We buy handling equipment by open tender for public hospital stores, where night shifts are hard to staff.
We need a driverless reach truck that stores and fetches pallets in high racking by itself.

1. Volume: 200 trucks a year under a framework contract. This is an upper-middle product; reliability counts for more than the lowest price.
2. Load: 1,600 kg, centred 600 mm from the fork face, up to a fork height of 5,000 mm, and 1,200 kg up to 6,700 mm.
3. Pallets are 1,000 mm wide and 1,200 mm deep, with 100 mm from floor to deck underside. They stand on the floor or in racks, up to 70 mm out of place sideways. Forks must interchange to ISO 2328 class II.
4. Aisles are 3,300 mm wide, including 200 mm of manoeuvring clearance.
5. Doors are 3,900 mm high and 1,550 mm wide. Under ceilings of that height the forks must still reach 2,300 mm.
6. Loaded, it travels at 1.3 m/s between aisles and lifts at 0.2 m/s.
7. It works indoors on concrete, at 5 to 40 °C. It must stay stable on a 4 % slope with the load raised and fully out. Unladen mass: 4,200 kg at most.
8. Safety to ISO 3691-4. If power fails the load stays up, and a fitter can lower it by hand.
9. Four hours' work at 15 pallets an hour between charges. Our docks give 48 V and 200 A through two contacts, 575 and 665 mm above the floor, on the truck's left as seen toward the forks.
10. No wires or rails in the floor for guidance.
11. Seals and bearings must be catalogue sizes. The battery must come out sideways without dismantling the frame.
12. The maker builds welded steel trucks. This volume won't pay for casting dies or press tools.

## Design

**What the pallet and the aisle fix**

The load centre lies 810 mm ahead of the mast rails, so 1,600 kg bends the mast with 1,600 × 9.81 × 0.81 = 12.7 kNm. A pallet 1,000 mm wide can't pass between legs whose inner edges are 880 apart. It must be picked up ahead of the legs, lifted over the 342 mm wheel hoods, and drawn back.

That sets the reach. Drawn back, the fork face stands at y = 1,370 and the leg tips at 1,905. A stroke of 560 brings the face to 1,930, which is 25 past the tips.

The truck turns about the middle of its load axle. Its rear sweeps 1,827 mm and the pallet's front corner √(830² + 500²) = 969. With 200 of clearance the aisle is 3,000 mm.

**Move the mast, not the forks**

A scissor linkage between a fixed mast and the forks is the usual alternative. It would push the load at least 560 further from the rails, from 810 to 1,370 mm, and raise the mast's bending by 70 % at full height. So the whole mast rolls out on four rollers in the leg channels, driven by one 50/32 cylinder. The cylinder's smaller side gives 1,159 mm² × 16 MPa = 18.5 kN.

**Three stages under a 3,900 door**

The stages here overlap by 990 mm when raised. A two-stage mast as tall as the door would lift 2 × (3,900 − 990) = 5,820, too little for 6,700. Three stages give 2,580 + 2 × 2,400 = 7,380 mm of lift from a closed height of 3,510, and fork tops at 7,435.

Each rail is a 140 × 56 channel with 16 mm walls, sawn from rolled section in S355. Its section modulus is 123 cm³, so half the load moment gives 6.4 kNm / 123 cm³ = 52 MPa. Stiffness matters more than strength. With 1,200 kg at the top, ML²/2EI over two rails 7.4 m long is about 73 mm of forward bend, before any roller play. The controller therefore keeps to a load chart: 1,600 kg to 5,500, 1,400 to 6,500 and 1,200 to the top.

**Oil that lifts in the right order**

Under a low ceiling the carriage must rise before the mast grows. One 65 bore cylinder lifts the carriage through a 2:1 chain. Two displacement rams with 45 mm rods then lift the middle stage, and two more chains pull up the inner one.

Taking 290 kg for the carriage, 315 for the inner stage and 350 for the middle one:

- Free lift: 2 × 1,890 kg = 37 kN on 3,318 mm², or 11.2 MPa.
- Rams: 350 + 2 × 2,205 kg = 46.7 kN on 3,181 mm², or 14.7 MPa.

The lower pressure moves first, so no sequence valve is needed. The pump's 22 l/min raises the forks at about 220 mm/s.

A single central ram would need a 64 mm rod for the same pressure and would stand where the free-lift cylinder and carriage run. Two thin rams fit behind the outer rails. Each rod stands out 2,760 mm; taken as pinned at both ends it buckles at 55 kN, against 29 kN at the relief pressure.

The leaf chains break at 98 kN. The single free-lift chain carries 18.5 kN, a factor of 5.3.

**A carriage that corrects the mast**

The bent mast droops the forks by about 1.1°, so the fork frame tilts 2° down and 4° up. Its cylinder pushes 295 mm below the pivot with 50 kN. The load alone asks 11.9 kNm / 0.295 m = 40 kN, forks and apron bring that to an estimated 42, and at 4° up, where the lever is 13 mm shorter, it is about 44. The apron slides 80 mm each way on greased acetal pads. Two bought forks, each rated 1,000 kg at 600 mm, hang on class II bars.

The free-lift cylinder stands 85 mm off centre. With the load centred, the carriage rollers pay for that with 18.5 kN × 85 / 440 = 3.6 kN of side load, and with nearly twice that when the load is shifted away from the cylinder.

**One driven wheel**

Driving both load wheels would leave 86 mm a side for each motor before the truck outgrows the door. One steered drive wheel under the cowl avoids this, and three support points need no suspension.

- Drive: 6.4 kW at 1,700 rpm through 20:1 gives about 670 Nm after losses, or 3.9 kN at the tread. Rolling takes about 1 kN and a 4 % slope 2 kN. Speed is 1.5 m/s.
- Steering: with about 2 t on the wheel, scrubbing asks 0.65 × 20 kN × 135/4 mm = 440 Nm. The 600 W gearmotor and 5:1 ring gear give 640.
- Brake: 80 Nm × 20 / 0.1715 m = 9.3 kN.
- Load wheels: if all 5,300 kg of truck and load rested on them, each stub axle would see 26 kN. Where its 49.8 mm spigot enters the leg, 95 mm from the wheel's middle, that is 204 MPa if the spigot carries it alone. Fatigue at its shoulder and weld is still to be worked out.

**The battery as ballast**

Fully out, the load pulls 790 mm ahead of the axle: 1,264 kg·m. The 550 kg battery sits 1,030 behind it and returns 567. Floor and bulkhead of 30 mm plate add weight to the rear, so no cast counterweight is needed.

The pack holds 48 V × 460 Ah = 22 kWh. Two 5 m lifts per pallet take about 0.11 kWh. With travel and controls, 15 pallets an hour need some 3.2 kWh, so 80 % of the pack lasts about 5.5 hours.

**Lines that follow**

Hoses and cables must cross 560 mm of reach under the battery shelf, where about 180 mm of height is free. An upright loop of the DN10 hose is already 162 high, which leaves no room for chain links. Two flat folding arms carry the lines instead, and turn them on a 105 mm radius. On the mast they run over acetal pulleys.

**Plate, sections and formed covers**

At 200 a year, frames are cut plate and sawn section, welded and then painted whole. Pins, stubs and most cylinder parts are turned. Cowl, top cover and pod are vacuum-formed ABS, which asks for draft and generous radii. The tank is rotationally moulded. Motors, gearbox, valves, rollers, sensors and battery are bought.

**Building and service**

The chassis gets its wheels, drive unit, pump and controls, then the battery. The reach carriage rolls in from the leg tips. The mast is nested aside, lowered in by crane, and bolted at its foot and two side supports. The front panel goes on right after the battery; the other covers come last. For exchange, the battery rolls out to the right on six rollers once the side panel is off.

**Check against the tender**

1. Cost: not costed. Reliability: not shown; mast, welds and rollers need a life calculation.
2. Load and height: the load chart covers both points. The rams need 14.7 MPa before friction, on estimated masses, against 16 rated and 18 at the relief valve, so the lift isn't proven until friction is added and the stages are weighed; mast bend to be tested.
3. Pallets: entry height and fork bars are met, with fork tops at 55 mm and class II bars. In racks, 80 mm of side shift each way covers the 70 mm offset but leaves only 10 for the truck's own stopping error, which has to be worked out. Side shift stays locked until the fork tops are at 455 mm, so for a pallet on the floor the truck must line itself up by driving; to be tested.
4. Aisle: met, 3,000 mm.
5. Doors: met, 3,510 high and 1,378 wide. With forks at 2,300 the backrest reaches 3,485, so the truck does not grow.
6. Travel: met, 1.5 m/s with the cowl ahead. With the forks ahead it keeps to 0.3 m/s, because scanner and bumper guard only the other end. Its routes are therefore set so that it always runs between aisles with the cowl ahead. Turning for that takes 1,827 + 969 + 200 = 2,996 mm, so in an aisle of 3,300 it can turn either way. Lifting: 0.22 m/s by the pump's flow, provided the pressure in point 2 proves enough.
7. Slope: to be tested; I estimate tipping at 4.9 % with 1,600 kg at 5,500. Mass: the budget is 3,500 kg and the pieces add up to about 3,700, so met on paper, to be weighed. The temperature range is to be tested.
8. Safety: ISO 3691-4 to be tested; that the safety functions reach the performance levels it sets is still to be shown. Holding and hand lowering: met, by a closed poppet valve and a handwheel behind the right panel.
9. Endurance: to be tested. Contact heights: met, but the plates lie 31 mm inside the bumper's edge. Whether the docks reach in that far is a question to the buyer, still open; if not, the plates must move out. For 200 A, the heating of the posts, their screwed joints and the 50 mm² cables is to be calculated.
10. No wires or rails in the floor: met, by a lidar. The mast partly hides about 72° ahead of it, so its accuracy is to be tested.
11. Battery exchange: met, 268 mm of battery through a 279 mm opening. Seals, wheel bearings and sheave bearings: met, in catalogue sizes. The sizes of the mast and reach rollers and of the slewing ring are to be confirmed with their makers.
12. Tooling: met; there are no casting dies or press tools.

design.py (build123d, millimetres) builds the pieces and their assembly, and ends with product, the parts list, where each made piece names the folder of its shop programs. Part 1 of 7:

FILE: design.py
"""Driverless reach truck, 1.6 t at 600 mm, with a three-stage mast.

The forks point to +y, the cowl to -y, and the charging plates to -x. Plates are drawn flat in x and y
and are stood up by side() or cross(). Holes at a thread's major diameter are tapped.
"""
import math
from functools import cache
from itertools import accumulate

from build123d import *


SIDES = (1, -1)
SEAM = 0.1  # the root gap of a weld
EDGE_BREAK = 0.3  # before the coat, cut edges that a hand meets are ground off so far, or tumbled on small pieces; the solids leave this out
SLEEVE_HOLE, BUSH_HOLE = 8.5, 12.5  # for the steel sleeves under screws in plastic, and for cable bushes
RELIEF = 5  # clears a torch-cut inside corner for the edge that sits in it
CLEAR = {3: 3.4, 4: 4.5, 5: 5.5, 6: 6.6, 8: 9, 10: 11, 12: 13.5, 16: 17.5}  # ISO 273, medium
PITCH = {3: 0.5, 4: 0.7, 5: 0.8, 6: 1, 8: 1.25, 10: 1.5, 12: 1.75, 16: 2}

# Chassis
HALF_W = 635
BODY_FRONT = 862
UNDERSIDE = 50
WALL_T = 12
SKIRT_BOTTOM, SKIRT_TOP, SKIRT_END = 40, 295, 245
SKIRT_CORNERS = [(428, 26), (HALF_W, 168)]
SKIRT_BOW, SKIRT_BOW_R, SKIRT_R = -16, 3600, 20
FLOOR_T = 30
FLOOR_TOP = UNDERSIDE + FLOOR_T
BULKHEAD_Y, BULKHEAD_T, BULKHEAD_TOP, INNER_W = 540, 30, 1180, 631
BULKHEAD_FRONT = BULKHEAD_Y + BULKHEAD_T
LOW_WINDOW, HIGH_WINDOW, WINDOW_R = (340, 170, 100, 160), (588, 1068, 50, 110), 15  # x, z, width, height of the cable ways
SHELF_T = 20
LEG_TOP, LEG_END, LEG_TIP, LEG_PLATE_T = 265, 1553, 1905, 10
CHANNEL_X, CHANNEL_H, CHANNEL_W, CHANNEL_T = 500, 200, 60, 20
SHELF_TOP = LEG_TOP + SHELF_T
LEG_WIRE, LEG_WIRE_RISE, LEG_WIRE_TURN = (600, 86), 605, 588  # the left wire rises through the shelf; the right one turns inward, out of the battery's way
STOP_Y, STOP_L, STOP_T, STOP_SCREWS = 1866, 70, 25, (-35, 35)
TIP_BLOCK, TIP_BLOCK_H = (450, 115), 30
BUMPER_Z, BUMPER_H, BUMPER_OUT, BUMPER_FLANGE, BUMPER_SCREW_Z = 32, 42, 45, 4, 81
BUMPER_SIDE_SCREWS, BUMPER_REAR_SCREWS = (330, 620, 910, 1200, 1490), (-300, 300)

# Load wheels
AXLE_Y, LOAD_R, LOAD_W, LOAD_X, HUB_D = 1740, 165, 100, 545, 270
AXLE_D, WHEEL_BEARING = 50, (50, 110, 27)  # 6310
BEARING_X = (LOAD_X + 3, LOAD_X + LOAD_W - 3 - WHEEL_BEARING[2])
AXLE_END = BEARING_X[1] + WHEEL_BEARING[2]
AXLE_WASHER_T = 8
HOOD_R, HOOD_T, HOOD_IN, HOOD_OUT, HOOD_BOTTOM, HOOD_NOTCH = 177, 6, 470, 689, 62, 37
HOOD_SCREWS = [(660, 108), (660, 142)]
LEG_SENSOR, LEG_SENSOR_SCREWS, SENSOR_SHELF_Z, SENSOR_SHELF_T = (668, 1878), (-14, 14), 66, 5
LEG_SENSOR_H = (36, 88)  # the blue base, and the top of the scanning head
CONDUIT_D, CONDUIT_WALL, CONDUIT_LEGS, CONDUIT_ANGLE, CONDUIT_R = 16, 2, (250, 42), 55, 40  # it leads a leg sensor's cable past the tyre
CONDUIT_KNEE, HOOD_SLOT, LEG_END_SLOT = (HOOD_OUT - HOOD_T - CONDUIT_D / 2, 1596), (42, 18), (26, 14)

# Drive and steering
DRIVE_Y, DRIVE_R, DRIVE_W = 290, 171.5, 135
WELL_X, DRIVE_WALL_T = 255, 30
GEAR_Z, GEAR_T, SLEW_T, SLEW_D, SLEW_SEAT, DRIVE_PLATE_T = 405, 30, 35, 310, (310.06, 3), 30
DRIVE_PLATE_Z = GEAR_Z + GEAR_T + SLEW_T - SLEW_SEAT[1]
DECK_Z = DRIVE_PLATE_Z + DRIVE_PLATE_T
PLATE_SCREWS = [(s * (WELL_X + DRIVE_WALL_T / 2), y) for s in SIDES for y in (-165, 20, 165)]
MODULE, RING_TEETH, PINION_TEETH, BACKLASH = 3, 110, 22, 0.2
MESH = MODULE * (RING_TEETH + PINION_TEETH) / 2
STEER_ANGLE, SENSOR_ANGLE = -30, 210
SLEW_INNER_R, SLEW_OUTER_R, MOTOR_SCREW_R, MOTOR_PILOT = 92, 140, 140, 215
STEER_PILOT, STEER_SCREW_R, STEER_SHAFT, KEY_W, KEYWAY_DEPTH, PINION_WASHER_T = 60, 62, 24, 8, 3.3, 4
MOTOR_H, BRAKE_H, SPUR_X, SPUR_RATIO, DRIVE_RATIO, WHEEL_BOLT_R = 340, 55, -125, 3, 20, 49
BRAKE_SHAFT, BRAKE_HUB_D, BRAKE_HUB_Z, BRAKE_HUB_L, BRAKE_BORE = 25, 45, 4, 30, 52  # the bore of the magnet leaves room to fit the hub's circlip
BRAKE_HUB_TOP = BRAKE_HUB_Z + BRAKE_HUB_L
BRAKE_GROOVE_Z = MOTOR_H + BRAKE_HUB_TOP + 0.2

# Pump, tank and valves
PUMP_AT, CRADLE_TOP, CRADLE_T, CRADLE_W, CRADLE_L = (-460, 375), 330, 8, 280, 320
MOUNT_PITCH, MOUNT_H, PUMP_MOTOR_H, PUMP_PILOT = 200, 25, 380, 82.55  # SAE A flange
PUMP_Z = CRADLE_TOP + MOUNT_H
TANK_AT, TANK, TANK_WALL = (500, 375), (220, 330, 520), 5
TANK_TOP = FLOOR_TOP + TANK[2]
TANK_PORTS, TANK_HOLE, TANK_SPIGOT, GROMMET_LIP = {"filter": (30, 85), "filler": (30, -10), "suction": (30, -100)}, 50, 40, 3
STRAP_X, STRAP_T, STRAP_LUG, CLEAT = 440, 2, 25, (120, 50, 8)
SUCTION_HOSE = 35  # outside diameter of DN25 suction hose with a wire helix, tight-bend SAE 100R4
VALVE_AT, VALVE_SCREWS = (345, 385), [(-155, -25), (155, -25)]

# Reach
REACH = 560
SUPPORT_X, SUPPORT_T, REACH_FLOOR, REACH_T = 388, 25, 85, 25
REACH_REAR, REACH_CROSS, REACH_FRONT = 600, 880, 1232
REACH_ROLLER_Y = (700, 1190)
CYLINDER_X, CYLINDER_Y, LUG_REACH = 335, 90, 50
CYLINDER_Z = FLOOR_TOP + LUG_REACH
BUFFER_X = SUPPORT_X + SUPPORT_T / 2
REACH_ENCODER, REACH_CROSS_TOP, HOSE_WINDOW = (-150, 115), 285, (170, 275, 125, 252)
GUIDE_X, GUIDE_Z, GUIDE_L, GUIDE_W, GUIDE_T, GUIDE_LUG, GUIDE_PIN, GUIDE_PLAY = 60, 146, 420, 36, 8, 50, 10, 0.2  # the folding hose guide under the battery
GUIDE_Y, GUIDE_KNEE, GUIDE_R, GUIDE_FREE = (BULKHEAD_FRONT + GUIDE_LUG, REACH_CROSS - GUIDE_LUG), 320, 50, 80  # the lines run free for so far on both sides of a pin
GUIDE_PIN_L, GUIDE_END_PLAY = 20, 1  # the play along each pin is more than two plates of stock thickness can take up
GUIDE_HALF, GUIDE_UPPER = (GUIDE_Y[1] - GUIDE_Y[0]) / 2, GUIDE_Z + GUIDE_T + GUIDE_END_PLAY / 2
GUIDE_ELBOW = (-math.sqrt(GUIDE_L ** 2 - GUIDE_HALF ** 2), GUIDE_HALF)
GUIDE_SWING = math.ceil(math.degrees(math.asin((GUIDE_HALF + REACH / 2) / GUIDE_L) - math.asin(GUIDE_HALF / GUIDE_L)))
TRUNNION, TRUNNION_R, CAP_T = (1141, 898), 78, 6
TRUNNION_SHIM = 1  # as many as the welded frames leave room for
TRUNNION_BOLTS = [(y, z) for y in (-44, 44) for z in (-25, 25)]
WEDGE, WEDGE_Y, WEDGE_T, RIB_T = [(30, 300), (30, 520), (6, 745)], (942, 1186), 5, 10

# Pins: all clevises take the same pin
PIN_D, LUG_T, CLEVIS_GAP, CLIP_T, CLIP_GROOVE = 25, 15, 51, 1.2, (23.9, 1.3)  # DIN 471
GRIP, PIN_FIT, PIN_LAND = CLEVIS_GAP + 2 * LUG_T, PIN_D - 0.05, (PIN_D + 0.04, 12)  # the land under the head is pressed into the first lug
PIN_HEAD, PULLER_THREAD = 6, (12, 26)

# Mast
RAIL_Y, RAIL_H, RAIL_W, RAIL_T = 1160, 140, 56, 16
RAIL_BACK, RAIL_FRONT = RAIL_Y - RAIL_H / 2, RAIL_Y + RAIL_H / 2
OUTER_X, STAGE_STEP = 372, 60
MIDDLE_X, INNER_X = OUTER_X - STAGE_STEP, OUTER_X - 2 * STAGE_STEP
FOOT_T, PAD_T, MAST_TOP = 25, 5, 3510
MAST_FOOT = REACH_FLOOR + FOOT_T
STAGE_FOOT = MAST_FOOT + PAD_T
STAGE_L = 3390
ROLLER_ROOM, ROLLER_PLAY, STUB_D, STUB_COLLAR = STAGE_STEP - RAIL_T, 0.3, 40, 7
TRACK_PLAY = 0.8  # rails and leg channels are mast sections, sized to 0.5 in their tracks; the rollers come in steps of 0.5 and are picked to this play
LOW_ROLLER_Z, TOP_ROLLER_Z, PLUG_Z, PLUG_IN = 175, (3250, 3290), 3430, 36  # the middle stage's top stubs lie above the outer mast's side-thrust rollers
TOP_STUB_HEAD, TOP_STUB_SHANK, TOP_STUB_NECK, TOP_STUB_L, TOP_STUB_THREAD, TOP_STUB_KEY = 35, 26, (17.7, 3), 45, (20, 1.5), 12
TONGUE_Y, TONGUE_T, TONGUE_W, TONGUE_Z, CARRIAGE_STOP = 1110, 15, 40, 245, (25, 3290 - STAGE_FOOT)
FOOT_SCREWS = [(x, 930) for x in (-270, -60, 60, 270)]
HEIGHT_ENCODER, MANIFOLD = (-128, 932), (165, 932)
CHEEK_T, TIE_Y, TIE_Z, TIE_R, TIE_WEB_T = 25, 1135, (2395, 2845), 75, 25
TIE_BEAM, BEAM_WALL, BEAM_R = 60, 10, 16
TIE_BEAM_AT = (862, TIE_WEB_T - TIE_R + (TIE_BEAM / 2 - BEAM_R) * math.sqrt(2) + BEAM_R)  # its lower corner lies on the tie web
TIE_UNITS = {"spot": 0, "junction": -190}
TOP_CHEEK_AT, TOP_BEAM, TOP_BEAM_AT = (1108, 3403), 100, (815, 3400)
GUARD_T, RAM_GUARD_T, GUARD_Y, ROD_GUARD_Y, GUARD_BAR_Z, GUARD_BAR_H = 3, 5, 990, (1062, 1132), 3082, 42
GUARD_REAR, GUARD_TAB, GUARD_TAB_T, GUARD_TAB_SCREWS = 886, (340, 392), 8, [(352, 3076), (352, 3093)]
GUARD_SCREWS = [(1067, 3325), (947, 3325), (1011, GUARD_BAR_Z)]
AERIAL_AT, AERIAL_SCREWS = (-352, 924, 2495), [(940, 2477), (908, 2477)]
HEAD_Z, HEAD_T, HEAD_RIB, HEAD_GUSSET_X, HEAD_GUSSET_T, HEAD_GUSSET_H = 3360, 30, (20, 80), 290, 15, 110
SHEAVE_Y, SHEAVE_Z, CHAIN_X, CHAIN_R, HOSE_R = 975, 3260, 244, 55, 82
LIFT_HOSE, AUX_HOSE, LIFT_PIPE, AUX_PIPE = 16, 12, 12, 8  # outside diameters of compact DN10 and DN6 hose, ISO 11237 R17 for 210 bar, and of steel pipe
HOSE_BEND, EASY_BEND, RISER_Y = {LIFT_HOSE: 80, AUX_HOSE: 60}, 400, 911  # fixed bends, on the centre line; R17 allows 65 and 50 inside
PULLEY_GROOVES = [(-14.5, LIFT_HOSE), (2, AUX_HOSE), (16.5, AUX_HOSE)]
HOSE_X, CHAIN_D = CHAIN_X - CLEVIS_GAP - LUG_T, 18
INNER_FOOT_Z, INNER_FOOT_T, INNER_TIE_T, MID_TIE_TOP, FOOT_TIE_T, FOOT_TIE_X = 200, 30, 20, 1330, 10, 280
FOOT_WEB_H, FOOT_GUSSET_T, FOOT_GUSSET_GAP, SEAT_FRONT = 80, 20, 52, 1187  # under the seat of the free-lift cylinder

# Lift cylinders: one tube, rod and gland for all three. The two rams work on their rods' area and the free-lift cylinder on its bore,
# so the free lift needs the lower pressure: it rises first and sinks last.
LIFT, FREE_LIFT = 2400, 2580
LOAD_CHART = [(5500, 1600), (6500, 1400), (7435, 1200)]  # up to this fork height, so many kg at 600 mm
SPEED_CHART = [(600, 1500), (2635, 500), (7435, 150)]  # up to this fork height, so many mm/s of travel; with the mast out, the least
FORKS_FIRST_SPEED = 300  # mm/s at most, ISO 3691-4: the safety scanner and the bumper guard only the travel with the cowl ahead
RATED_BAR, RELIEF_BAR, REACH_SIZE, TILT_SIZE, SHIFT_SIZE = 160, 180, (50, 32), (63, 40), (55, 25)  # bore and rod of the bought cylinders
BORE, BARREL_D, ROD_D, COLLAR_D, GLAND_THREAD = 65, 75, 45, 86, (70, 2)
BASE_H, PORT_Z, COLLAR_SOCKET, COLLAR_H, GLAND_IN, GLAND_OUT, PISTON_H, ROD_SOCKET = 70, 48, 25, 55, 30, 20, 45, 8
BASE_TAP, BASE_PASSAGE, PORT_DEPTH, PORT_PASSAGE, PORT_SPOT, PORT_PITCH, BONDED_T = 27, (12.5, 38), 20, 9, (26, 2.5), 1.5, 1.5  # ISO 9974 port M16 x 1.5
WELD_BEVEL, VENT_SPOT, VENT_SEAL_T = 3.5, (13, 1), 1  # the groove takes the bead between base and barrel, and the spot face a bonded seal
GLAND_NOSE, RING_SEAT, VENT_HOLE_Z = (BORE - 0.2, 8), (67, 72, 4), 8.2  # the seat of the O-ring: inside, outside, length
GLAND_PILOT, GLAND_VENT_R = 14, 27.5  # the nose enters the honed bore so far
LEAD_IN, LEAD_IN_STEP = 4, 1.4  # cones of 20 degrees for the seals, ISO 5597
COLLAR_RELIEF, ROD_TIP_H, ROD_TIP_PILOT = (71, 5, 11.5), 8, (22, 6)
SEAL_GROOVE, WIPER_SEAT, WIPER_LIP, PISTON_GROOVE = (55, -20, -12), (53, 13, 18), 50.5, (57, 18, 28)  # the wiper sits behind a lip, ISO 6195 type A
RAM_AT, RAM_TOP, FREE_AT, FREE_TOP = (324, 1040), 2950, (-85, 1143), 1690
RAM_BRACKET_T, RAM_BRACKET_Y, RAM_BRACKET_TOP, RAM_BOLT_Y, RAM_BOLT_Z = 12, (975, 1056), 3014, 1017, (2956, 2988)
RAM_LUG_T, RAM_SLOT, RAM_WASHER = 15, (58, 16), (28, 4)  # the slot lets a ram's bolts float 8 up or down and 3 along
RAM_LUG_X, RAM_BRACKET_X, RAM_BOLTS = RAM_AT[0] + COLLAR_D / 2, OUTER_X + CHEEK_T - RAM_BRACKET_T, [(RAM_BOLT_Y, z) for z in RAM_BOLT_Z]
FREE_LUG_T, FREE_ANCHOR_Y, SADDLE_R, BARREL_STRAP_T, BARREL_STRAP_SCREW = 25, 1082, BARREL_D / 2 + 0.2, 3, -36
FREE_HEAD_Z, FREE_HEAD_T, FREE_SHEAVE_Z, FREE_PULLEY_Z, FREE_ROOF_Z, ROOF_T = 1765, 25, 1880, 2055, 2152, 5
FREE_ENCODER = (-19, 1136)

# Fork carriage
CARRIAGE_X, CARRIAGE_T, CARRIAGE_ROLLER_Z = INNER_X - STAGE_STEP, 20, (200, 640)
CARRIAGE_IN = CARRIAGE_X - CARRIAGE_T
LOW_CROSS_Y, LOW_CROSS_T, TOP_CROSS_Y, TOP_CROSS_Z = 1190, 30, 1226, (520, 690)
ANCHOR_SHELF_Z, ANCHOR_SHELF_T, CARRIAGE_ANCHOR_Y = 290, 40, 1206
PIVOT, EYE_R, ARM_T, ARM_GAP, PIVOT_SHIM, BUSH_D, TILT = (1214, 475), 26, 40, 3, 2.5, 28, (-2, 4)
ARM_X = CARRIAGE_IN - ARM_GAP - ARM_T
PIVOT_LUG_T, PIVOT_NOTCH = 20, 80
PIVOT_LUG_X = ARM_X - ARM_GAP - PIVOT_LUG_T
TILT_GRIP = CARRIAGE_X - PIVOT_LUG_X
TILT_X, TILT_Z, TILT_PILOT, TILT_SCREW, TILT_CROWN, TILT_STOP_X, TILT_STOP = 65, 180, 54, 42, 200, 148, (20, 80, 22)
THRUST_PAD, THRUST_SCREWS = (90, 56, 8), (-32, 32)
SELECTOR_AT, SELECTOR_SCREWS, SELECTOR_INLET = (40, 610), [(-40, 0), (40, 0)], (-20, 20, -45, 16)
FORK_BAR_Z, FORK_BAR_SPAN, FORK_BAR_T, FORK_BAR_H, APRON_W = 91, 407, 15, 110, 790  # ISO 2328 class II; stock plate leaves 1 of play in its 16 hooks
LIP_H, LIP_ANGLE, LOCK_NOTCH, REMOVAL_NOTCH, NOTCH_DEPTH = 13, 20, 16, 95, 14  # ISO 2328 class II
LIP_TOP = FORK_BAR_T - LIP_H * math.tan(math.radians(LIP_ANGLE))
APRON_MID, APRON_H = FORK_BAR_Z + FORK_BAR_SPAN / 2, FORK_BAR_SPAN - 2 * (NOTCH_DEPTH + 2)
SHIFT, APRON_Y, APRON_T, APRON_WINDOW, APRON_RIB_T = 80, 1305, 10, (660, 160), 20
FORK_BACK = APRON_Y + APRON_T + FORK_BAR_T
# The apron hangs on the upper shift bar by a hook beam. The pads lie over the tilt arms, so the load enters the frame there wherever the apron stands.
SHIFT_BAR, LOW_BAR = (30, 100, 480), (50, 90, 600)  # thickness, height, length
SLIDE_T, SLIDE_W, SLIDE_L, SLIDE_SCREWS, SLIDE_X = 8, 24, 160, (-48, 48), {"top": 148, "rear": 160, "low": 210}
GREASE_IN, GREASE_TAP, GREASE_WAY, GREASE_HOLE = 12, 11, 6.5, 4.5
HOOK_PLAY, FORK_PLAY = 2, 1.5  # at the idle faces of the apron's hooks, and in the hooks of a fork
HOOK_BEAM, BEAM_THROAT = (60, 60, 700), (SLIDE_T + SHIFT_BAR[0] + HOOK_PLAY, SLIDE_T + SLIDE_W)
HOOK_BAR, HOOK_THROAT, HOOK_X, HOOK_SCREWS, HOOK_SCREW_Z = (40, 40, 60), (28, 14), 190, (-15, 15), 120  # the lower hooks only keep the apron on
HOOK_BEAM_Z, HOOK_Z = APRON_MID + APRON_H / 2 - HOOK_BEAM[1], TILT_Z - LOW_BAR[1] / 2 - HOOK_PLAY + HOOK_THROAT[1]
SHIFT_BAR_AT, LOW_BAR_AT = (APRON_Y - HOOK_PLAY - SHIFT_BAR[0] / 2, HOOK_BEAM_Z + SLIDE_W - SHIFT_BAR[1] / 2), (APRON_Y - SLIDE_T - LOW_BAR[0] / 2, TILT_Z)
LOW_BAR_BACK = LOW_BAR_AT[0] - LOW_BAR[0] / 2
HOOK_GROOVE = (APRON_Y - (HOOK_BAR[0] + HOOK_THROAT[0]) / 2 - LOW_BAR_AT[0], HOOK_X - HOOK_BAR[2] / 2 - SHIFT - HOOK_PLAY, HOOK_BAR[0] - HOOK_THROAT[0] + 2 * HOOK_PLAY)  # across, start, width
SHIFT_AXIS, SHIFT_SCREWS, SHIFT_LUG_X, SHIFT_LUG_T = (1296, 285), [(x, 1275) for x in (-55, -30, 30, 55)], 255, 30
PALLET_SENSOR_SCREWS = [(0, -17), (0, 17)]
FORK_X, FORK_W, FORK_T, FORK_L, FORK_TOP, FORK_HEAD, FORK_FLANK_Z = 250, 100, 40, 1070, 55, 540, 465
FORK_GROOVE, FORK_SENSOR_Z, FORK_POCKET, LOW_HOOK_W, LATCH_D = 7, 30, (48, 19, 5), 85, 12  # the pocket's width, depth and floor
NOSE_L, NOSE_LAP, NOSE_T, NOSE_SCREWS = 55, 60, 15, (-25, 25)
LOCK_NOTCHES, STILE_W = sorted(s * (FORK_X + 47 * k) for s in SIDES for k in range(-3, 3)), 60  # a fork locks in the last notch when it meets the backrest
BACKREST_Y, BACKREST_DEPTH, BACKREST_T, BACKREST_W, BACKREST_TOP = 1306, 50, 8, 467, 1240
BACKREST_RAIL_Z, BACKREST_BOLT_Z, SLAT_DEPTH, SLAT_X = 741, (308, 444), 35, range(-330, 331, 110)

# Covers
SKIN, DRAFT, COWL_W, COWL_FOOT, SEAM_Y, SEAM_GAP = 4, 1.2, 634, 297, 480, 2
CREASE_X, CREASE_R, FLARE = 430, 22, 25
COWL_ROWS = [  # y and z of the crease, y and z of the side edge, crown of the middle band
    (25, 200, 170, 200, 25), (25, 330, 170, 330, 25), (26, 460, 173, 460, 25), (36, 700, 192, 700, 24),
    (57, 920, 218, 910, 20), (84, 1070, 243, 1060, 14), (115, 1168, 263, 1135, 8), (162, 1231, 293, 1178, 4),
    (235, 1269, 345, 1203, 2), (340, 1298, 425, 1224, 2), (470, 1328, 525, 1248, 2), (600, 1356, 630, 1274, 3),
    (740, 1376, 750, 1297, 4), (900, 1382, 900, 1305, 5)]
RECESS_HALF = [(398, 130, 40), (398, 1230, 40), (262, 1230, 40), (262, 864, 22), (96, 838, 30), (50, 864, 40)]  # x, the run up the profile, radius
RECESS_DEPTH, RAMP, FADE, BLEND = 11, 0.7, 0.3, 12
SPINE_Y, SPINE_W, SPINE_Z, SPINE_SLOPE = -2, 58, (370, 900), 55
POCKET_AT, POCKET_TILT, POCKET = (150, 1196), 55, (360, 150)
LID_SLOPE, LID_FRONT_Z = 10, 1234
LID_SCREWS = (-150, 150)
PANEL_T, PANEL_R, PANEL_FOOT, PANEL_RETURN = 3, 22, 268, 575
PANEL_EDGE = [(243, 480), (252, 700, 1500), (296, 1126, 34), (SEAM_Y, 1166)]
PANEL_SCREWS, RETURN_SCREWS = [(376, 937), (376, 451)], [(s * 589, z) for s in SIDES for z in (420, 1180)]
COWL_SCREWS = [(424, 1178), (212, 379)]
FRAME_T, TAB_H, TAB_T, BUFFER_T, BRACE, BRACE_AT = 10, 18, 8, 4.5, 30, (560, 1145)
FRONT_SCREWS = [(s * 535, z) for s in SIDES for z in (340, 750, 1200)]
VENT_X, VENT_Z, VENT = (-417, -140, 140, 417), (1052, 1081, 1110), (214, 10)
LAMP_X, LAMP_Z, LAMP_SINK, LAMP, STRIP_Z, STRIP = 518, 373, 3, (128, 42, 7), 614, (36, 440, 7)
BUTTON_HOLE, BUTTONS_Y, SIDE_STOP_Z, BUTTONS_Z = 22.5, 743, 1017, (964, 914, 864)  # IEC 60947-5-1
HANGER_AT, HANGER_T, HANGER_SCREWS = (610, 1092), 3, (-12, 12)
CHARGE_AT, CHARGE_BLOCK, CHARGE_PLATE, CHARGE_POCKET = (655, 620), (200, 164, 10), (162, 52, 6), 2
CHARGE_PLATES, CHARGE_SCREWS, CHARGE_R = (-45, 45), (-65, 65), 6
POST_D, POST_L, POST_SPIGOT, POST_HOLE, POST_WINDOW, POST_WASHER_T, POST_SQUEEZE = 36, 58, 24, 25, 48, 2, 0.4
POST_TAPS, TOMMY_HOLE, RING_LUG, SPRING_WASHER = ((8, 24), (12, 25)), (6.5, 8), (24, 3, 50), (29, 3)  # DIN 46200 asks M12 for 200 A
CHARGE_SEAT = (CHARGE_PLATE[0] + 7, CHARGE_PLATE[1] + 0.4, 3.5)
SCANNER_Z, SCANNER_SCREWS, GUARD_SHEET = 92, [(-70, 125), (70, 125)], 4
SCANNER_LEAD_Z, BUMPER_LEAD, GUARD_SHIM = 116, (150, 100), 0.5

# Pod
POD_SKIN, POD_W, POD_R, POD_FLAT = 3, 226, 76, 68
POD_CORNERS = [(228, 1330), (678, 1392), (682, 1545), (628, 1656), (272, 1656)]
POD_SIDE = [(0, 0), (140, 7, 170), (212, 28, 40), (220, 60, 4), (POD_W, POD_FLAT - 3, 4)]  # x, and how far the outline is drawn in
POD_SCREW, SEAM_SCREW, SEAM_PLATE = (370, 1445), (14, 1517), (50, 18, 3)  # y and z; x and z; width, height, thickness
NECK_D, NECK_T, NECK_PLATE_T, NECK_FLANGE_T, POD_DECK_Z, POD_DECK_T = 254, 3, 12, 6, 1500, 3
NECK_Z = BULKHEAD_TOP + NECK_PLATE_T
NECK_SCREWS = [(x, y) for x in (-45, 45) for y in (-78, 78)]
LIDAR_Z, LIDAR_W, LIDAR_SCREWS = 1629, 106, [(-63, 0), (63, 0)]
SCREEN, SCREEN_BODY, SCREEN_UP, SCREEN_SCREWS = (254, 192, 8), (228, 160, 45), 178, [(-50, 45), (50, 45)]

# Battery and controls
BATTERY, BATTERY_Y = (1060, 260, 700), 710
BED_H, BED_ROLLER_D, BED_AXLE_D, BED_ROLLER_X, BED_RAIL, BED_PLAY = 30, 25, 10, range(-450, 451, 180), (980, 50, 6), 2  # the battery rolls out to the right
BED_ROLLER_L = BATTERY[1]  # battery and rollers have BED_PLAY to each rail, which is more than the welded rails stray
BATTERY_Z, BED_AXLE_Z, BED_HALF, BATTERY_FOOT = SHELF_TOP + BED_H, BED_H - BED_ROLLER_D / 2, BATTERY[1] / 2 + BED_PLAY, 42
DUCT_Z, DUCT, DUCT_T, DUCT_END_T, FAN_X, FAN, FAN_HOLE = 1079, (1006, 110, 44), 2, 5, (-300, 0, 300), (80, 38), 76
FAN_SCREWS = [(x * 35.75, y * 35.75) for x in SIDES for y in SIDES]
BATTERY_SCREWS = [(s * 552, y) for s in SIDES for y in (-90, 90)]
PANEL_AT, CONTROL_PANEL, CONTROL_T = 970, (1110, 390), 10
CONTROL_SCREWS = [(x, z) for x in (-540, 0, 540) for z in (-180, 180)]
INVERTER_SOCKETS = {"U": (-70, -70), "V": (-35, -70), "W": (0, -70), "motor": (45, -70), "plus": (35, 70), "minus": (70, 30), "bus in": (-70, 70), "bus out": (-35, 30), "torque off": (0, 70)}
UNITS = {  # place on the panel, size, and the sockets on the front
    "Pump inverter": ((-400, -70), (210, 200, 85), INVERTER_SOCKETS),
    "Traction inverter": ((-145, -70), (210, 200, 85), {**INVERTER_SOCKETS, "brake feed": (-35, -10), "brake": (0, -10)}),
    "Steering controller": ((80, -100), (140, 120, 55), {"minus": (-40, 35), "plus": (50, 20), "bus in": (-45, 0), "bus out": (0, -10), "motor": (40, -35), "torque off": (5, 35)}),
    "Main contactor": ((230, -100), (60, 90, 75), {"out": (-15, 0), "in": (15, 25), "coil": (-15, -28), "mirror": (15, -28)}),
    "Precharge unit": ((240, -34), (72, 30, 35), {"out": (-23, 0), "control": (0, 0), "in": (23, 0)}),
    "Charge contactor": ((335, -100), (60, 90, 75), {"plus": (-15, 28), "plus plate": (15, 28), "minus": (-15, -28), "minus plate": (15, -28), "coil": (0, 0)}),
    "Main fuse": ((440, 12), (110, 50, 45), {"in": (38, 0), "out": (-38, -10), "branch": (0, 12)}),
    "Branch fuses": ((290, 12), (90, 50, 45), {"in": (28, 12), "charge": (-28, 0), "converter": (28, -12), "precharge": (0, -12)}),
    "Inverter fuses": ((80, -2), (170, 66, 45), {"traction": (-65, 18), "pump": (-25, 18), "steering": (15, 18), "precharge": (40, 18), "in": (65, 18),
                                                 **{f"{name} minus": (x, -18) for name, x in zip(("traction", "pump", "steering", "converter", "charge", "battery"), range(-70, 71, 28))}}),
    "Converter": ((460, -95), (100, 130, 55), {"plus": (-32, 0), "minus": (-32, -45), "relay": (-32, 45), "board": (0, 45), "fans": (32, 45), "safety": (0, 0), "computer": (32, 0)}),
    "Computer": ((-400, 110), (210, 110, 65), {"bus": (-80, 25), "screen": (0, 25), "supply": (40, 25), "net": (80, -10)}),
    "Radio switch": ((-190, 110), (110, 100, 40), {"computer": (-35, -10), "lidar": (0, 25), "safety": (35, 25), "aerial": (35, -10)}),
    "Horn": ((-78, 110), (40, 60, 35), {"in": (0, -15)}),
    "Safety relay": ((250, 110), (70, 90, 70), {"control": (-20, 25), "coils": (20, 25), "brake": (-20, -25), "supply": (20, -25)}),
    "Safety controller": ((70, 95), (180, 120, 70), dict(zip(
        ("net", "side stop", "rear stop", "left leg", "right leg", "relay", "horn", "reach", "right stop", "mast", "charge", "supply",
         "steering", "pressure", "encoder", "scanner", "bumper", "main", "pump off", "traction off", "steering off", "holding", "mirror", "precharge"),
        ((x, y) for y in (42, 14, -14, -42) for x in range(-70, 71, 28)))))}
UNIT_FLANGE, SOCKET_H = 4, 10
BOARD_AT, BOARD, BOARD_R, BOARD_T, BOARD_SPACER = (410, 105), (150, 100), 3, 1.6, 10
BOARD_HOLES = [(x, y) for x in (-69, 0, 69) for y in (-44, 44)]
BOARD_PLUGS = {"supply": (-52, 40), "stop": (-20, 40), "bus": (18, 40), "lamps": (46, 40), "valves": (-20, -40), "coils": (44, -40)}


# ---- Helpers

def corner(before, at, after, radius):
    """The start, middle and end of the arc that rounds a corner."""
    a, b = (before - at).normalized(), (after - at).normalized()
    half = math.radians(a.get_angle(b)) / 2
    return at + a * (radius / math.tan(half)), at + (a + b).normalized() * radius * (1 / math.sin(half) - 1), at + b * (radius / math.tan(half))


def track(points, closed=False):
    """A wire through points (x, y) or (x, y, corner radius)."""
    spots, n = [Vector(*p[:2]) for p in points], len(points)
    bends = [corner(spots[k - 1], spots[k], spots[(k + 1) % n], p[2]) if len(p) > 2 and p[2] and (closed or 0 < k < n - 1) else (spots[k],) for k, p in enumerate(points)]
    edges = []
    for k, bend in enumerate(bends):
        if len(bend) == 3:
            edges.append(Edge.make_three_point_arc(*bend))
        if (closed or k < n - 1) and (bends[(k + 1) % n][0] - bend[-1]).length > 1e-6:
            edges.append(Edge.make_line(bend[-1], bends[(k + 1) % n][0]))
    return Wire(edges)


def outline(points, plane=Plane.XY):
    """The face inside a closed track; it looks along the plane's normal."""
    turn = sum(a[0] * b[1] - b[0] * a[1] for a, b in zip(points, [*points[1:], points[0]]))
    return plane * Face(track(points if turn > 0 else points[::-1], closed=True))


def rectangle(x0, x1, y0, y1, radius=0):
    return [(x0, y0, radius), (x1, y0, radius), (x1, y1, radius), (x0, y1, radius)]


def symmetric(right):
    """Points of the right half, followed by their mirror images."""
    return [*right, *((-p[0], *p[1:]) for p in reversed(right) if p[0])]


def beside(points, by, closed=False):
    """A track moved to its left; its corner radii follow."""
    spots, n, moved = [Vector(*p[:2]) for p in points], len(points), []
    for k, p in enumerate(points):
        a = (spots[k] - spots[k - 1] if k or closed else spots[1] - spots[0]).normalized()
        b = (spots[(k + 1) % n] - spots[k]).normalized() if closed or k < n - 1 else a
        q = spots[k] + Vector(-a.Y - b.Y, a.X + b.X) * (by / (1 + a.dot(b)))
        moved.append((q.X, q.Y, p[2] - by * math.copysign(1, a.cross(b).Z) if len(p) > 2 and p[2] else 0))
    return moved


def strip(points, thickness, plane=Plane.XY):
    """The section of a bent sheet: one face runs along the track, and the metal lies to its left."""
    return outline([*points, *beside(points, thickness)[::-1]], plane)


def stepped(*steps, edge=1.0):
    """Points (r, z) along a turned face of steps (d, from, to), with chamfered ends; a negative edge suits a bore."""
    points = [p for d, z0, z1 in steps for p in ((d / 2, z0), (d / 2, z1))]
    (r0, z0), (r1, z1) = points[0], points[-1]
    return [(r0 - edge, z0), (r0, z0 + abs(edge)), *points[1:-1], (r1, z1 - abs(edge)), (r1 - edge, z1)] if edge else points


def lathe_section(outside, inside=None):
    return outline([*outside, *(inside[::-1] if inside else [(0, outside[-1][1]), (0, outside[0][1])])], Plane.XZ)


def around(radius, count, start=0):
    return [(radius * math.cos(a), radius * math.sin(a)) for k in range(count) for a in [math.radians(start + 360 * k / count)]]


def aim(point, way, across=None):
    """A place whose z points that way."""
    return Plane(point, x_dir=across, z_dir=way).location


def holes(points, d):
    """Through holes along z."""
    with Locations(*[tuple(p[:2]) for p in points]):
        Hole(d / 2)


def drill(places, d, depth, sink=0, point=True):
    """Holes that enter at the places, against their z; sink is the diameter of a countersink."""
    mouth = [(sink / 2, 0), (d / 2, (d - sink) / 2)] if sink else [(d / 2, 0)]
    bit = Solid.revolve(outline([(0, 0), *mouth, (d / 2, -depth), (0, -depth - 0.3 * d * point)], Plane.XZ), 360, Axis.Z)
    add([place * bit for place in places], mode=Mode.SUBTRACT)


def block(x0, x1, y0, y1, z0, z1):
    return Solid.make_box(abs(x1 - x0), abs(y1 - y0), abs(z1 - z0), Plane((min(x0, x1), min(y0, y1), min(z0, z1))))


def rod(d, z0, z1, x=0, y=0):
    return Solid.make_cylinder(d / 2, z1 - z0, Plane((x, y, z0)))


def peg(d, length, point, way):
    return Solid.make_cylinder(d / 2, length, Plane(point, z_dir=way))


def hexagon(flats, z):
    return outline(around(flats / math.sqrt(3), 6), Plane.XY.offset(z))


def side(x, y=0, z=0):
    """Stands a plate along the truck: its x and y become y and z, and its thickness runs from x toward +x."""
    return Pos(x, y, z) * Plane.YZ.location


def cross(y, x=0, z=0):
    """Stands a plate across the truck: its y becomes z, and its thickness runs from y toward -y."""
    return Pos(x, y, z) * Plane.XZ.location


def pair(x, thickness, y=0, z=0):
    """A side plate on the right and on the left, with its inner face at x."""
    return [side(x, y, z), side(-x - thickness, y, z)]


def outward(x, y, z, way=1):
    """Places on the right and on the left whose z points away from the middle (or toward it)."""
    return [aim((s * x, y, z), (s * way, 0, 0), (0, 1, 0)) for s in SIDES]


def tapped(d, start, end, pitch=None, male=False):
    return {"male": male, "d": d, "pitch": pitch or PITCH[d], "from": list(start), "to": list(end)}


# ---- Chassis

SKIRT = symmetric([(0, SKIRT_BOW, SKIRT_BOW_R), *((*p, SKIRT_R + WALL_T) for p in SKIRT_CORNERS), (HALF_W, SKIRT_END)])
SKIRT = SKIRT[4:] + SKIRT[:4]  # from the left end round to the right one
SKIRT_CENTRE = SKIRT_BOW + SKIRT_BOW_R * math.hypot(1, (SKIRT_CORNERS[0][1] - SKIRT_BOW) / SKIRT_CORNERS[0][0])
SKIRT_REAR = SKIRT_CENTRE - SKIRT_BOW_R
LEG_IN, CONDUIT_SLOPE = HALF_W - WALL_T, math.tan(math.radians(CONDUIT_ANGLE))


def on_skirt(x, z, out=0):
    """A place on the bowed rear of the skirt; its z points outward."""
    way = Vector(x, -math.sqrt(SKIRT_BOW_R ** 2 - x * x)).normalized()
    return aim(Vector(0, SKIRT_CENTRE, z) + way * (SKIRT_BOW_R + out), way)


def make_skirt():
    with BuildPart() as part:
        extrude(strip(SKIRT, WALL_T, Plane.XY.offset(SKIRT_BOTTOM)), SKIRT_TOP - SKIRT_BOTTOM)
        drill([on_skirt(x, BUMPER_SCREW_Z) for x in BUMPER_REAR_SCREWS], 5, WALL_T + 1)
        drill([cross(SKIRT_REAR, *p) for p in SCANNER_SCREWS], 8, WALL_T + 2)
        drill([cross(SKIRT_REAR, 0, SCANNER_LEAD_Z), on_skirt(*BUMPER_LEAD)], BUSH_HOLE, WALL_T + 1)
    return part.part


def make_floor():
    with BuildPart() as part:
        extrude(outline([*beside(SKIRT, WALL_T + SEAM)[1:-1], (LEG_IN - SEAM, BULKHEAD_Y), (WELL_X, BULKHEAD_Y), (WELL_X, 48, 120),
                         (-WELL_X, 48, 120), (-WELL_X, BULKHEAD_Y), (SEAM - LEG_IN, BULKHEAD_Y)]), FLOOR_T)
        holes([(s * TIP_BLOCK[0], TIP_BLOCK[1]) for s in SIDES], CLEAR[16])
        holes([(STRAP_X, TANK_AT[1] - TANK[1] / 2 - STRAP_LUG)], 8)
    return part.part


def make_bulkhead():
    with BuildPart() as part:
        extrude(outline(symmetric([(LEG_IN, UNDERSIDE), (LEG_IN, LEG_TOP + 1), (INNER_W, LEG_TOP + 1), (INNER_W, BULKHEAD_TOP - 20), (INNER_W - 20, BULKHEAD_TOP)])), BULKHEAD_T)
        for x, z, w, h in (LOW_WINDOW, HIGH_WINDOW):
            extrude([outline(rectangle(s * x - w / 2, s * x + w / 2, z - h / 2, z + h / 2, WINDOW_R)) for s in SIDES], BULKHEAD_T, mode=Mode.SUBTRACT)
        holes([(x, PANEL_AT + z) for x, z in CONTROL_SCREWS] + [(STRAP_X, TANK_TOP + STRAP_LUG)] + [(s * BUFFER_X, LOAD_R) for s in SIDES], 8)
        holes([(REACH_ENCODER[0] + x, REACH_ENCODER[1]) for x in ENCODER_SCREWS], 5)
    return part.part


def make_drive_wall():
    with BuildPart() as part:
        extrude(outline(rectangle(70, BULKHEAD_Y, FLOOR_TOP, DRIVE_PLATE_Z)), DRIVE_WALL_T)
        holes([(VALVE_AT[0] + y, VALVE_AT[1] + z) for y, z in VALVE_SCREWS], 10)
        drill([aim((DRIVE_Y + y, DRIVE_PLATE_Z, DRIVE_WALL_T / 2), (0, 1, 0)) for x, y in PLATE_SCREWS if x > 0], 12, 30)
    return part.part


def make_battery_shelf():
    with BuildPart() as part:
        extrude(outline(symmetric([(INNER_W, BULKHEAD_FRONT), (INNER_W, BODY_FRONT - PANEL_T - 0.5, PANEL_R)])), SHELF_T)
        holes([(x, BATTERY_Y + y) for x, y in BATTERY_SCREWS], 12)
        holes([(-LEG_WIRE[0], LEG_WIRE_RISE)], BUSH_HOLE)
    return part.part


def channel(height, width, wall):
    """A rolled channel: its back lies along x, and its flanges point to +y."""
    return outline(symmetric([(height / 2, 0), (height / 2, width), (height / 2 - wall, width), (height / 2 - wall, wall)]))


def on_web(x, z):
    """A place on the back of a channel."""
    return aim((x, 0, z), (0, -1, 0))

def make_leg_channel():
    with BuildPart() as part:
        extrude(channel(CHANNEL_H, CHANNEL_W, CHANNEL_T), LEG_TIP - BULKHEAD_FRONT)
        drill([on_web(0, AXLE_Y - BULKHEAD_FRONT)], AXLE_D, CHANNEL_T + 1)
        drill([on_web(x, STOP_Y - BULKHEAD_FRONT) for x in STOP_SCREWS], 12, CHANNEL_T + 1)
        drill([on_web(0, LEG_WIRE_TURN - BULKHEAD_FRONT)], BUSH_HOLE, CHANNEL_T + 1)
    return part.part


def make_leg_side():
    with BuildPart() as part:
        extrude(outline(rectangle(SKIRT_END, LEG_END, UNDERSIDE, LEG_TOP)), WALL_T)
        holes([(y, BUMPER_SCREW_Z) for y in BUMPER_SIDE_SCREWS], 5)
    return part.part


def make_leg_top():
    with BuildPart() as part:
        extrude(outline(rectangle(0, LEG_IN - CHANNEL_X, BODY_FRONT, LEG_END)), LEG_PLATE_T)
    return part.part


def make_leg_bottom():  # closes the leg against twisting
    with BuildPart() as part:
        extrude(outline(rectangle(0, LEG_IN - CHANNEL_X, BULKHEAD_FRONT, LEG_END)), LEG_PLATE_T)
    return part.part


def conduit_slot(y, size, plane=Plane.XY):
    """The slot where a leg sensor's cable crosses a wall at y on its slant."""
    return plane * Pos(CONDUIT_KNEE[0] - (CONDUIT_KNEE[1] - y) * CONDUIT_SLOPE, LEG_WIRE[1]) * outline(rectangle(-size[0] / 2, size[0] / 2, -size[1] / 2, size[1] / 2, 6))


def make_leg_end():
    with BuildPart() as part:
        extrude(outline([(CHANNEL_X, UNDERSIDE), (HOOD_OUT - HOOD_T, UNDERSIDE, 8), (HOOD_OUT - HOOD_T, LEG_TOP, 20), (CHANNEL_X, LEG_TOP)]), LEG_PLATE_T)
        holes(HOOD_SCREWS, CLEAR[6])
        extrude(conduit_slot(LEG_END + LEG_PLATE_T / 2, LEG_END_SLOT), LEG_PLATE_T, mode=Mode.SUBTRACT)
    return part.part


def make_reach_stop():
    with BuildPart() as part:
        extrude(outline(rectangle(-STOP_L / 2, STOP_L / 2, -60, 60, 6)), STOP_T)
        holes([(0, z) for z in STOP_SCREWS], CLEAR[12])
    return part.part


def make_anti_tip_block():
    with BuildPart() as part:
        revolve(lathe_section(stepped((68, 0, TIP_BLOCK_H), edge=3), stepped((16, 0, TIP_BLOCK_H), edge=0)))
    return part.part


# ---- Load wheels

def make_stub_axle():
    """Its end is welded and ground flush with the web, on which the side-thrust rollers of the reach run."""
    seat, end = BEARING_X[0] - CHANNEL_X, AXLE_END - CHANNEL_X - 0.5
    with BuildPart() as part:
        revolve(lathe_section(stepped((AXLE_D - 0.2, -CHANNEL_T, 0), (75, 0, seat - 10), (62, seat - 10, seat), (AXLE_D + 0.01, seat, end))))
        drill([Pos(0, 0, end)], 16, 36)
    return part.part


def make_wheel_hub():
    _, seat, width = WHEEL_BEARING
    depth = BEARING_X[0] - LOAD_X + width
    with BuildPart() as part:
        revolve(lathe_section(stepped((HUB_D, 0, LOAD_W), edge=2),
                              stepped((seat - 0.02, 0, depth), (seat - 12, depth, LOAD_W - depth), (seat - 0.02, LOAD_W - depth, LOAD_W), edge=-1)))
    return part.part


def make_bearing_spacer():
    with BuildPart() as part:
        with BuildSketch():
            Circle(31)
            Circle(26, mode=Mode.SUBTRACT)
        extrude(amount=BEARING_X[1] - BEARING_X[0] - WHEEL_BEARING[2])
    return part.part


def make_axle_washer():
    with BuildPart() as part:
        add(rod(64, 0, AXLE_WASHER_T))
        holes([(0, 0)], CLEAR[16])
    return part.part


HOOD_FRONT = math.sqrt(HOOD_R ** 2 - (LEG_TIP - AXLE_Y) ** 2)
HOOD_TURN = 180 - math.degrees(math.asin(HOOD_FRONT / HOOD_R))


def make_hood():
    """The rolled band over a load wheel, drawn about the axle for the right leg."""
    low = HOOD_BOTTOM - LOAD_R
    with BuildPart() as part:
        with BuildSketch(Plane.YZ.offset(HOOD_IN)):
            with BuildLine():
                outer, inner = (CenterArc((0, 0), r, 180, -HOOD_TURN) for r in (HOOD_R, HOOD_R - HOOD_T))
                Polyline(outer @ 0, (-HOOD_R, low), (HOOD_T - HOOD_R, low), inner @ 0)
                Line(outer @ 1, inner @ 1)
            make_face()
        extrude(amount=HOOD_OUT - HOOD_T - HOOD_IN)
        tip = around(2 * HOOD_R, 1, HOOD_NOTCH)[0]  # the notches clear the leg channel
        extrude(outline(symmetric([(0, 0), tip, (tip[0], -HOOD_R)]), Plane.YZ.offset(HOOD_IN)), CHANNEL_X + 1 - HOOD_IN, mode=Mode.SUBTRACT)
        drill([cross(-HOOD_R, x, z - LOAD_R) for x, z in HOOD_SCREWS], 6, HOOD_T + 1)
        extrude(conduit_slot(AXLE_Y - HOOD_R + HOOD_T / 2, HOOD_SLOT, Plane(cross(HOOD_T - HOOD_R, 0, -LOAD_R))), HOOD_T, mode=Mode.SUBTRACT)
    return part.part


def make_left_hood():
    with BuildPart() as part:
        add(make_hood().mirror(Plane.YZ))
    return part.part


def make_hood_cheek():
    tip, low = LEG_TIP - AXLE_Y, HOOD_BOTTOM - LOAD_R
    with BuildPart() as part:
        with BuildSketch():
            Circle(HOOD_R)
            add(outline(rectangle(-HOOD_R, tip, low, 0)))
            add(outline(rectangle(-HOOD_R, tip, low, HOOD_R)), mode=Mode.INTERSECT)
            add(outline(rectangle(tip - 60, tip + 20, low + 14, 8, 5)), mode=Mode.SUBTRACT)  # the leg sensor looks out here
        extrude(amount=HOOD_T)
    return part.part


def make_hood_segment():
    with BuildPart() as part:
        with BuildSketch():
            Circle(HOOD_R)
            add(outline(rectangle(-HOOD_R, HOOD_R, LEG_TOP - LOAD_R, HOOD_R + 1)), mode=Mode.INTERSECT)
        extrude(amount=HOOD_T)
    return part.part


def make_sensor_shelf():
    with BuildPart() as part:
        extrude(outline(rectangle(-15, 15, -27, 27, 2)), SENSOR_SHELF_T)
        holes([(0, y) for y in LEG_SENSOR_SCREWS], CLEAR[4])
    return part.part


CONDUIT_ENDS = [aim((0, CONDUIT_LEGS[0], 0), (0, 1, 0)), Rot(0, 0, -CONDUIT_ANGLE) * aim((0, -CONDUIT_LEGS[1], 0), (0, -1, 0))]


def make_lead_conduit():
    """Drawn about its knee. It is welded along the hood's cheek, and ends in the slot of the hood's rear wall."""
    front, rear = (tuple(end.position)[:2] for end in CONDUIT_ENDS)
    with BuildPart() as part:
        with BuildSketch(CONDUIT_ENDS[0]):
            Circle(CONDUIT_D / 2)
            Circle(CONDUIT_D / 2 - CONDUIT_WALL, mode=Mode.SUBTRACT)
        sweep(path=track([front, (0, 0, CONDUIT_R), rear]))
    return part.part


# ---- Drive and steering

def gear_face(teeth):
    """Involute teeth of 20 degrees, with one tooth on +x."""
    pitch, pressure = MODULE * teeth / 2, math.radians(20)
    base, root, tip = pitch * math.cos(pressure), pitch - 1.25 * MODULE, pitch + MODULE

    def flank(r):
        roll = math.acos(min(base / r, 1))
        return (math.pi * MODULE / 2 - BACKLASH) / (2 * pitch) + math.tan(pressure) - pressure - math.tan(roll) + roll

    def at(r, angle):
        return Vector(r * math.cos(angle), r * math.sin(angle))

    start, edges = max(base, root), []
    radii = [start + (tip - start) * k / 4 for k in range(5)]
    for k in range(teeth):
        middle, step = 2 * math.pi * k / teeth, 2 * math.pi / teeth
        rising, falling = ([at(r, middle + s * flank(r)) for r in radii[::-s]] for s in (-1, 1))
        feet = [at(root, middle - flank(start)), at(root, middle + flank(start))]
        edges += [Edge.make_spline(rising), Edge.make_three_point_arc(rising[-1], at(tip, middle), falling[0]), Edge.make_spline(falling),
                  Edge.make_three_point_arc(feet[1], at(root, middle + step / 2), at(root, middle + step - flank(start)))]
        if start > root:
            edges += [Edge.make_line(feet[0], rising[0]), Edge.make_line(falling[-1], feet[1])]
    return Face(Wire(edges))


RING_BORE = 150
STEER_AT, SENSOR_AT = around(MESH, 1, STEER_ANGLE)[0], around(MESH, 1, SENSOR_ANGLE)[0]
STEER_SCREWS = around(STEER_SCREW_R, 2, 90)
GEARMOTOR_SCREWS = [(Pos(*at) * Rot(0, 0, angle) * Pos(*p)).position for at, angle in ((STEER_AT, STEER_ANGLE), (SENSOR_AT, SENSOR_ANGLE)) for p in STEER_SCREWS]


def make_ring_gear():
    with BuildPart() as part:
        extrude(gear_face(RING_TEETH), GEAR_T, dir=(0, 0, 1))
        holes([(0, 0)], RING_BORE)
        holes(around(SLEW_INNER_R, 8), CLEAR[10])
    return part.part


def make_pinion():
    with BuildPart() as part:
        extrude(gear_face(PINION_TEETH), GEAR_T, dir=(0, 0, 1))
        holes([(0, 0)], STEER_SHAFT)
        add(block(0, STEER_SHAFT / 2 + KEYWAY_DEPTH, -KEY_W / 2, KEY_W / 2, 0, GEAR_T), mode=Mode.SUBTRACT)  # DIN 6885
    return part.part


def make_pinion_washer():
    with BuildPart() as part:
        add(rod(34, 0, PINION_WASHER_T))
        holes([(0, 0)], CLEAR[8])
    return part.part


def make_drive_plate():
    """Underside up: the recess centres the slewing ring on the motor's pilot."""
    with BuildPart() as part:
        extrude(outline(rectangle(-WELL_X - DRIVE_WALL_T, WELL_X + DRIVE_WALL_T, -190, 190, 15)), DRIVE_PLATE_T)
        holes([(0, 0)], MOTOR_PILOT)
        drill([Pos(0, 0, DRIVE_PLATE_T)], *SLEW_SEAT, point=False)
        holes([STEER_AT, SENSOR_AT], STEER_PILOT)
        holes(PLATE_SCREWS + around(SLEW_OUTER_R, 6), CLEAR[12])
        holes(around(MOTOR_SCREW_R, 4, 45), 10)
        holes([(p.X, p.Y) for p in GEARMOTOR_SCREWS], 8)
    return part.part


# ---- Pump and tank

MOUNTS = [(x * MOUNT_PITCH / 2, y * MOUNT_PITCH / 2) for x in SIDES for y in SIDES]


def make_pump_cradle():
    height = CRADLE_TOP - FLOOR_TOP
    with BuildPart() as part:
        extrude(strip([(CRADLE_L / 2, -height), (CRADLE_L / 2, 0, 21), (-CRADLE_L / 2, 0, 21), (-CRADLE_L / 2, -height)], CRADLE_T, Plane.YZ), CRADLE_W / 2, both=True)
        extrude(outline(symmetric([(45, 45 - height, 15), (85, -55, 15)]), Plane.XZ), CRADLE_L, both=True, mode=Mode.SUBTRACT)
        holes([(0, 0)], 180)
        holes(MOUNTS, 8)
    return part.part


def tank_body(inset):
    with BuildPart() as part:
        with Locations((0, 0, TANK[2] / 2)):
            Box(*(size - 2 * inset for size in TANK))
        fillet(part.edges(), 25 - inset)
    return part.part


def make_oil_tank():
    with BuildPart() as part:
        add(tank_body(0))
        add(tank_body(TANK_WALL), mode=Mode.SUBTRACT)
        drill([Pos(*p, TANK[2]) for p in TANK_PORTS.values()], TANK_HOLE, 2 * TANK_WALL)
    return part.part


def make_tank_cleat():
    with BuildPart() as part:
        extrude(outline(symmetric([(CLEAT[0] / 2, 0), (CLEAT[0] / 2, CLEAT[1], 10)])), CLEAT[2])
    return part.part


def make_tank_strap():
    rear, front = TANK_AT[1] - TANK[1] / 2, BULKHEAD_Y
    with BuildPart() as part:
        extrude(strip([(rear - STRAP_LUG - 15, FLOOR_TOP), (rear, FLOOR_TOP, 4.5), (rear, TANK_TOP, 2.5), (front, TANK_TOP, 4.5), (front, TANK_TOP + STRAP_LUG + 15)], STRAP_T, Plane.YZ), 15, both=True)
        drill([Pos(0, rear - STRAP_LUG, FLOOR_TOP + STRAP_T), cross(front - STRAP_T, 0, TANK_TOP + STRAP_LUG)], CLEAR[8], STRAP_T)
    return part.part


# ---- Battery bay and controls

def unit_screws(size):
    return [(s * (size[0] / 2 + 8), y * (size[1] / 2 - 12)) for s in SIDES for y in (SIDES if size[0] > 200 else (0,))]


UNIT_SCREWS = [(at[0] + x, at[1] + y) for at, size, _ in UNITS.values() for x, y in unit_screws(size)]


def make_control_panel():
    with BuildPart() as part:
        with BuildSketch():
            RectangleRounded(*CONTROL_PANEL, 10)
        extrude(amount=CONTROL_T)
        holes(CONTROL_SCREWS, CLEAR[8])
        holes(UNIT_SCREWS, 5)
        holes([(BOARD_AT[0] + x, BOARD_AT[1] + y) for x, y in BOARD_HOLES], 3)
    return part.part


def make_valve_driver_board():
    with BuildPart() as part:
        with BuildSketch():
            RectangleRounded(*BOARD, BOARD_R)
        extrude(amount=BOARD_T)
        holes(BOARD_HOLES, 3.2)
    return part.part


def make_battery_rail():
    """It guides the battery, and its slots take the axles of the rollers."""
    length, height, thickness = BED_RAIL
    slot = BED_AXLE_D + 0.3
    with BuildPart() as part:
        with BuildSketch():
            add(outline(symmetric([(length / 2, 0), (length / 2, BED_H - 5), (length / 2 - 25, height, 10)])))
            with Locations(*[(x, BED_AXLE_Z - BED_AXLE_D / 2 + height / 2) for x in BED_ROLLER_X]):
                SlotOverall(height, slot, rotation=90, mode=Mode.SUBTRACT)
        extrude(amount=thickness)
    return part.part


def make_battery_stop():
    with BuildPart() as part:
        extrude(outline(symmetric([(50, 0), (50, BED_RAIL[1], 10)])), FRAME_T)
    return part.part


def make_battery_block():
    """Pushed under the battery's foot before that is screwed down."""
    with BuildPart() as part:
        with BuildSketch():
            Rectangle(35, BED_H)
        extrude(amount=108, both=True)
        drill([aim((0, BED_H / 2, y), (0, 1, 0)) for x, y in BATTERY_SCREWS if x > 0], CLEAR[12], BED_H)
    return part.part


def make_fan_duct():
    """Open toward +y, where it covers the vents of the front panel."""
    length, height, depth = DUCT
    with BuildPart() as part:
        extrude(strip([(depth, height / 2), (0, height / 2, 2.5 + DUCT_T), (0, -height / 2, 2.5 + DUCT_T), (depth, -height / 2)], DUCT_T, Plane.YZ), length / 2, both=True)
        drill([cross(0, x) for x in FAN_X], FAN_HOLE, DUCT_T, point=False)
        drill([cross(0, x + a, b) for x in FAN_X for a, b in FAN_SCREWS], 4, DUCT_T)
    return part.part
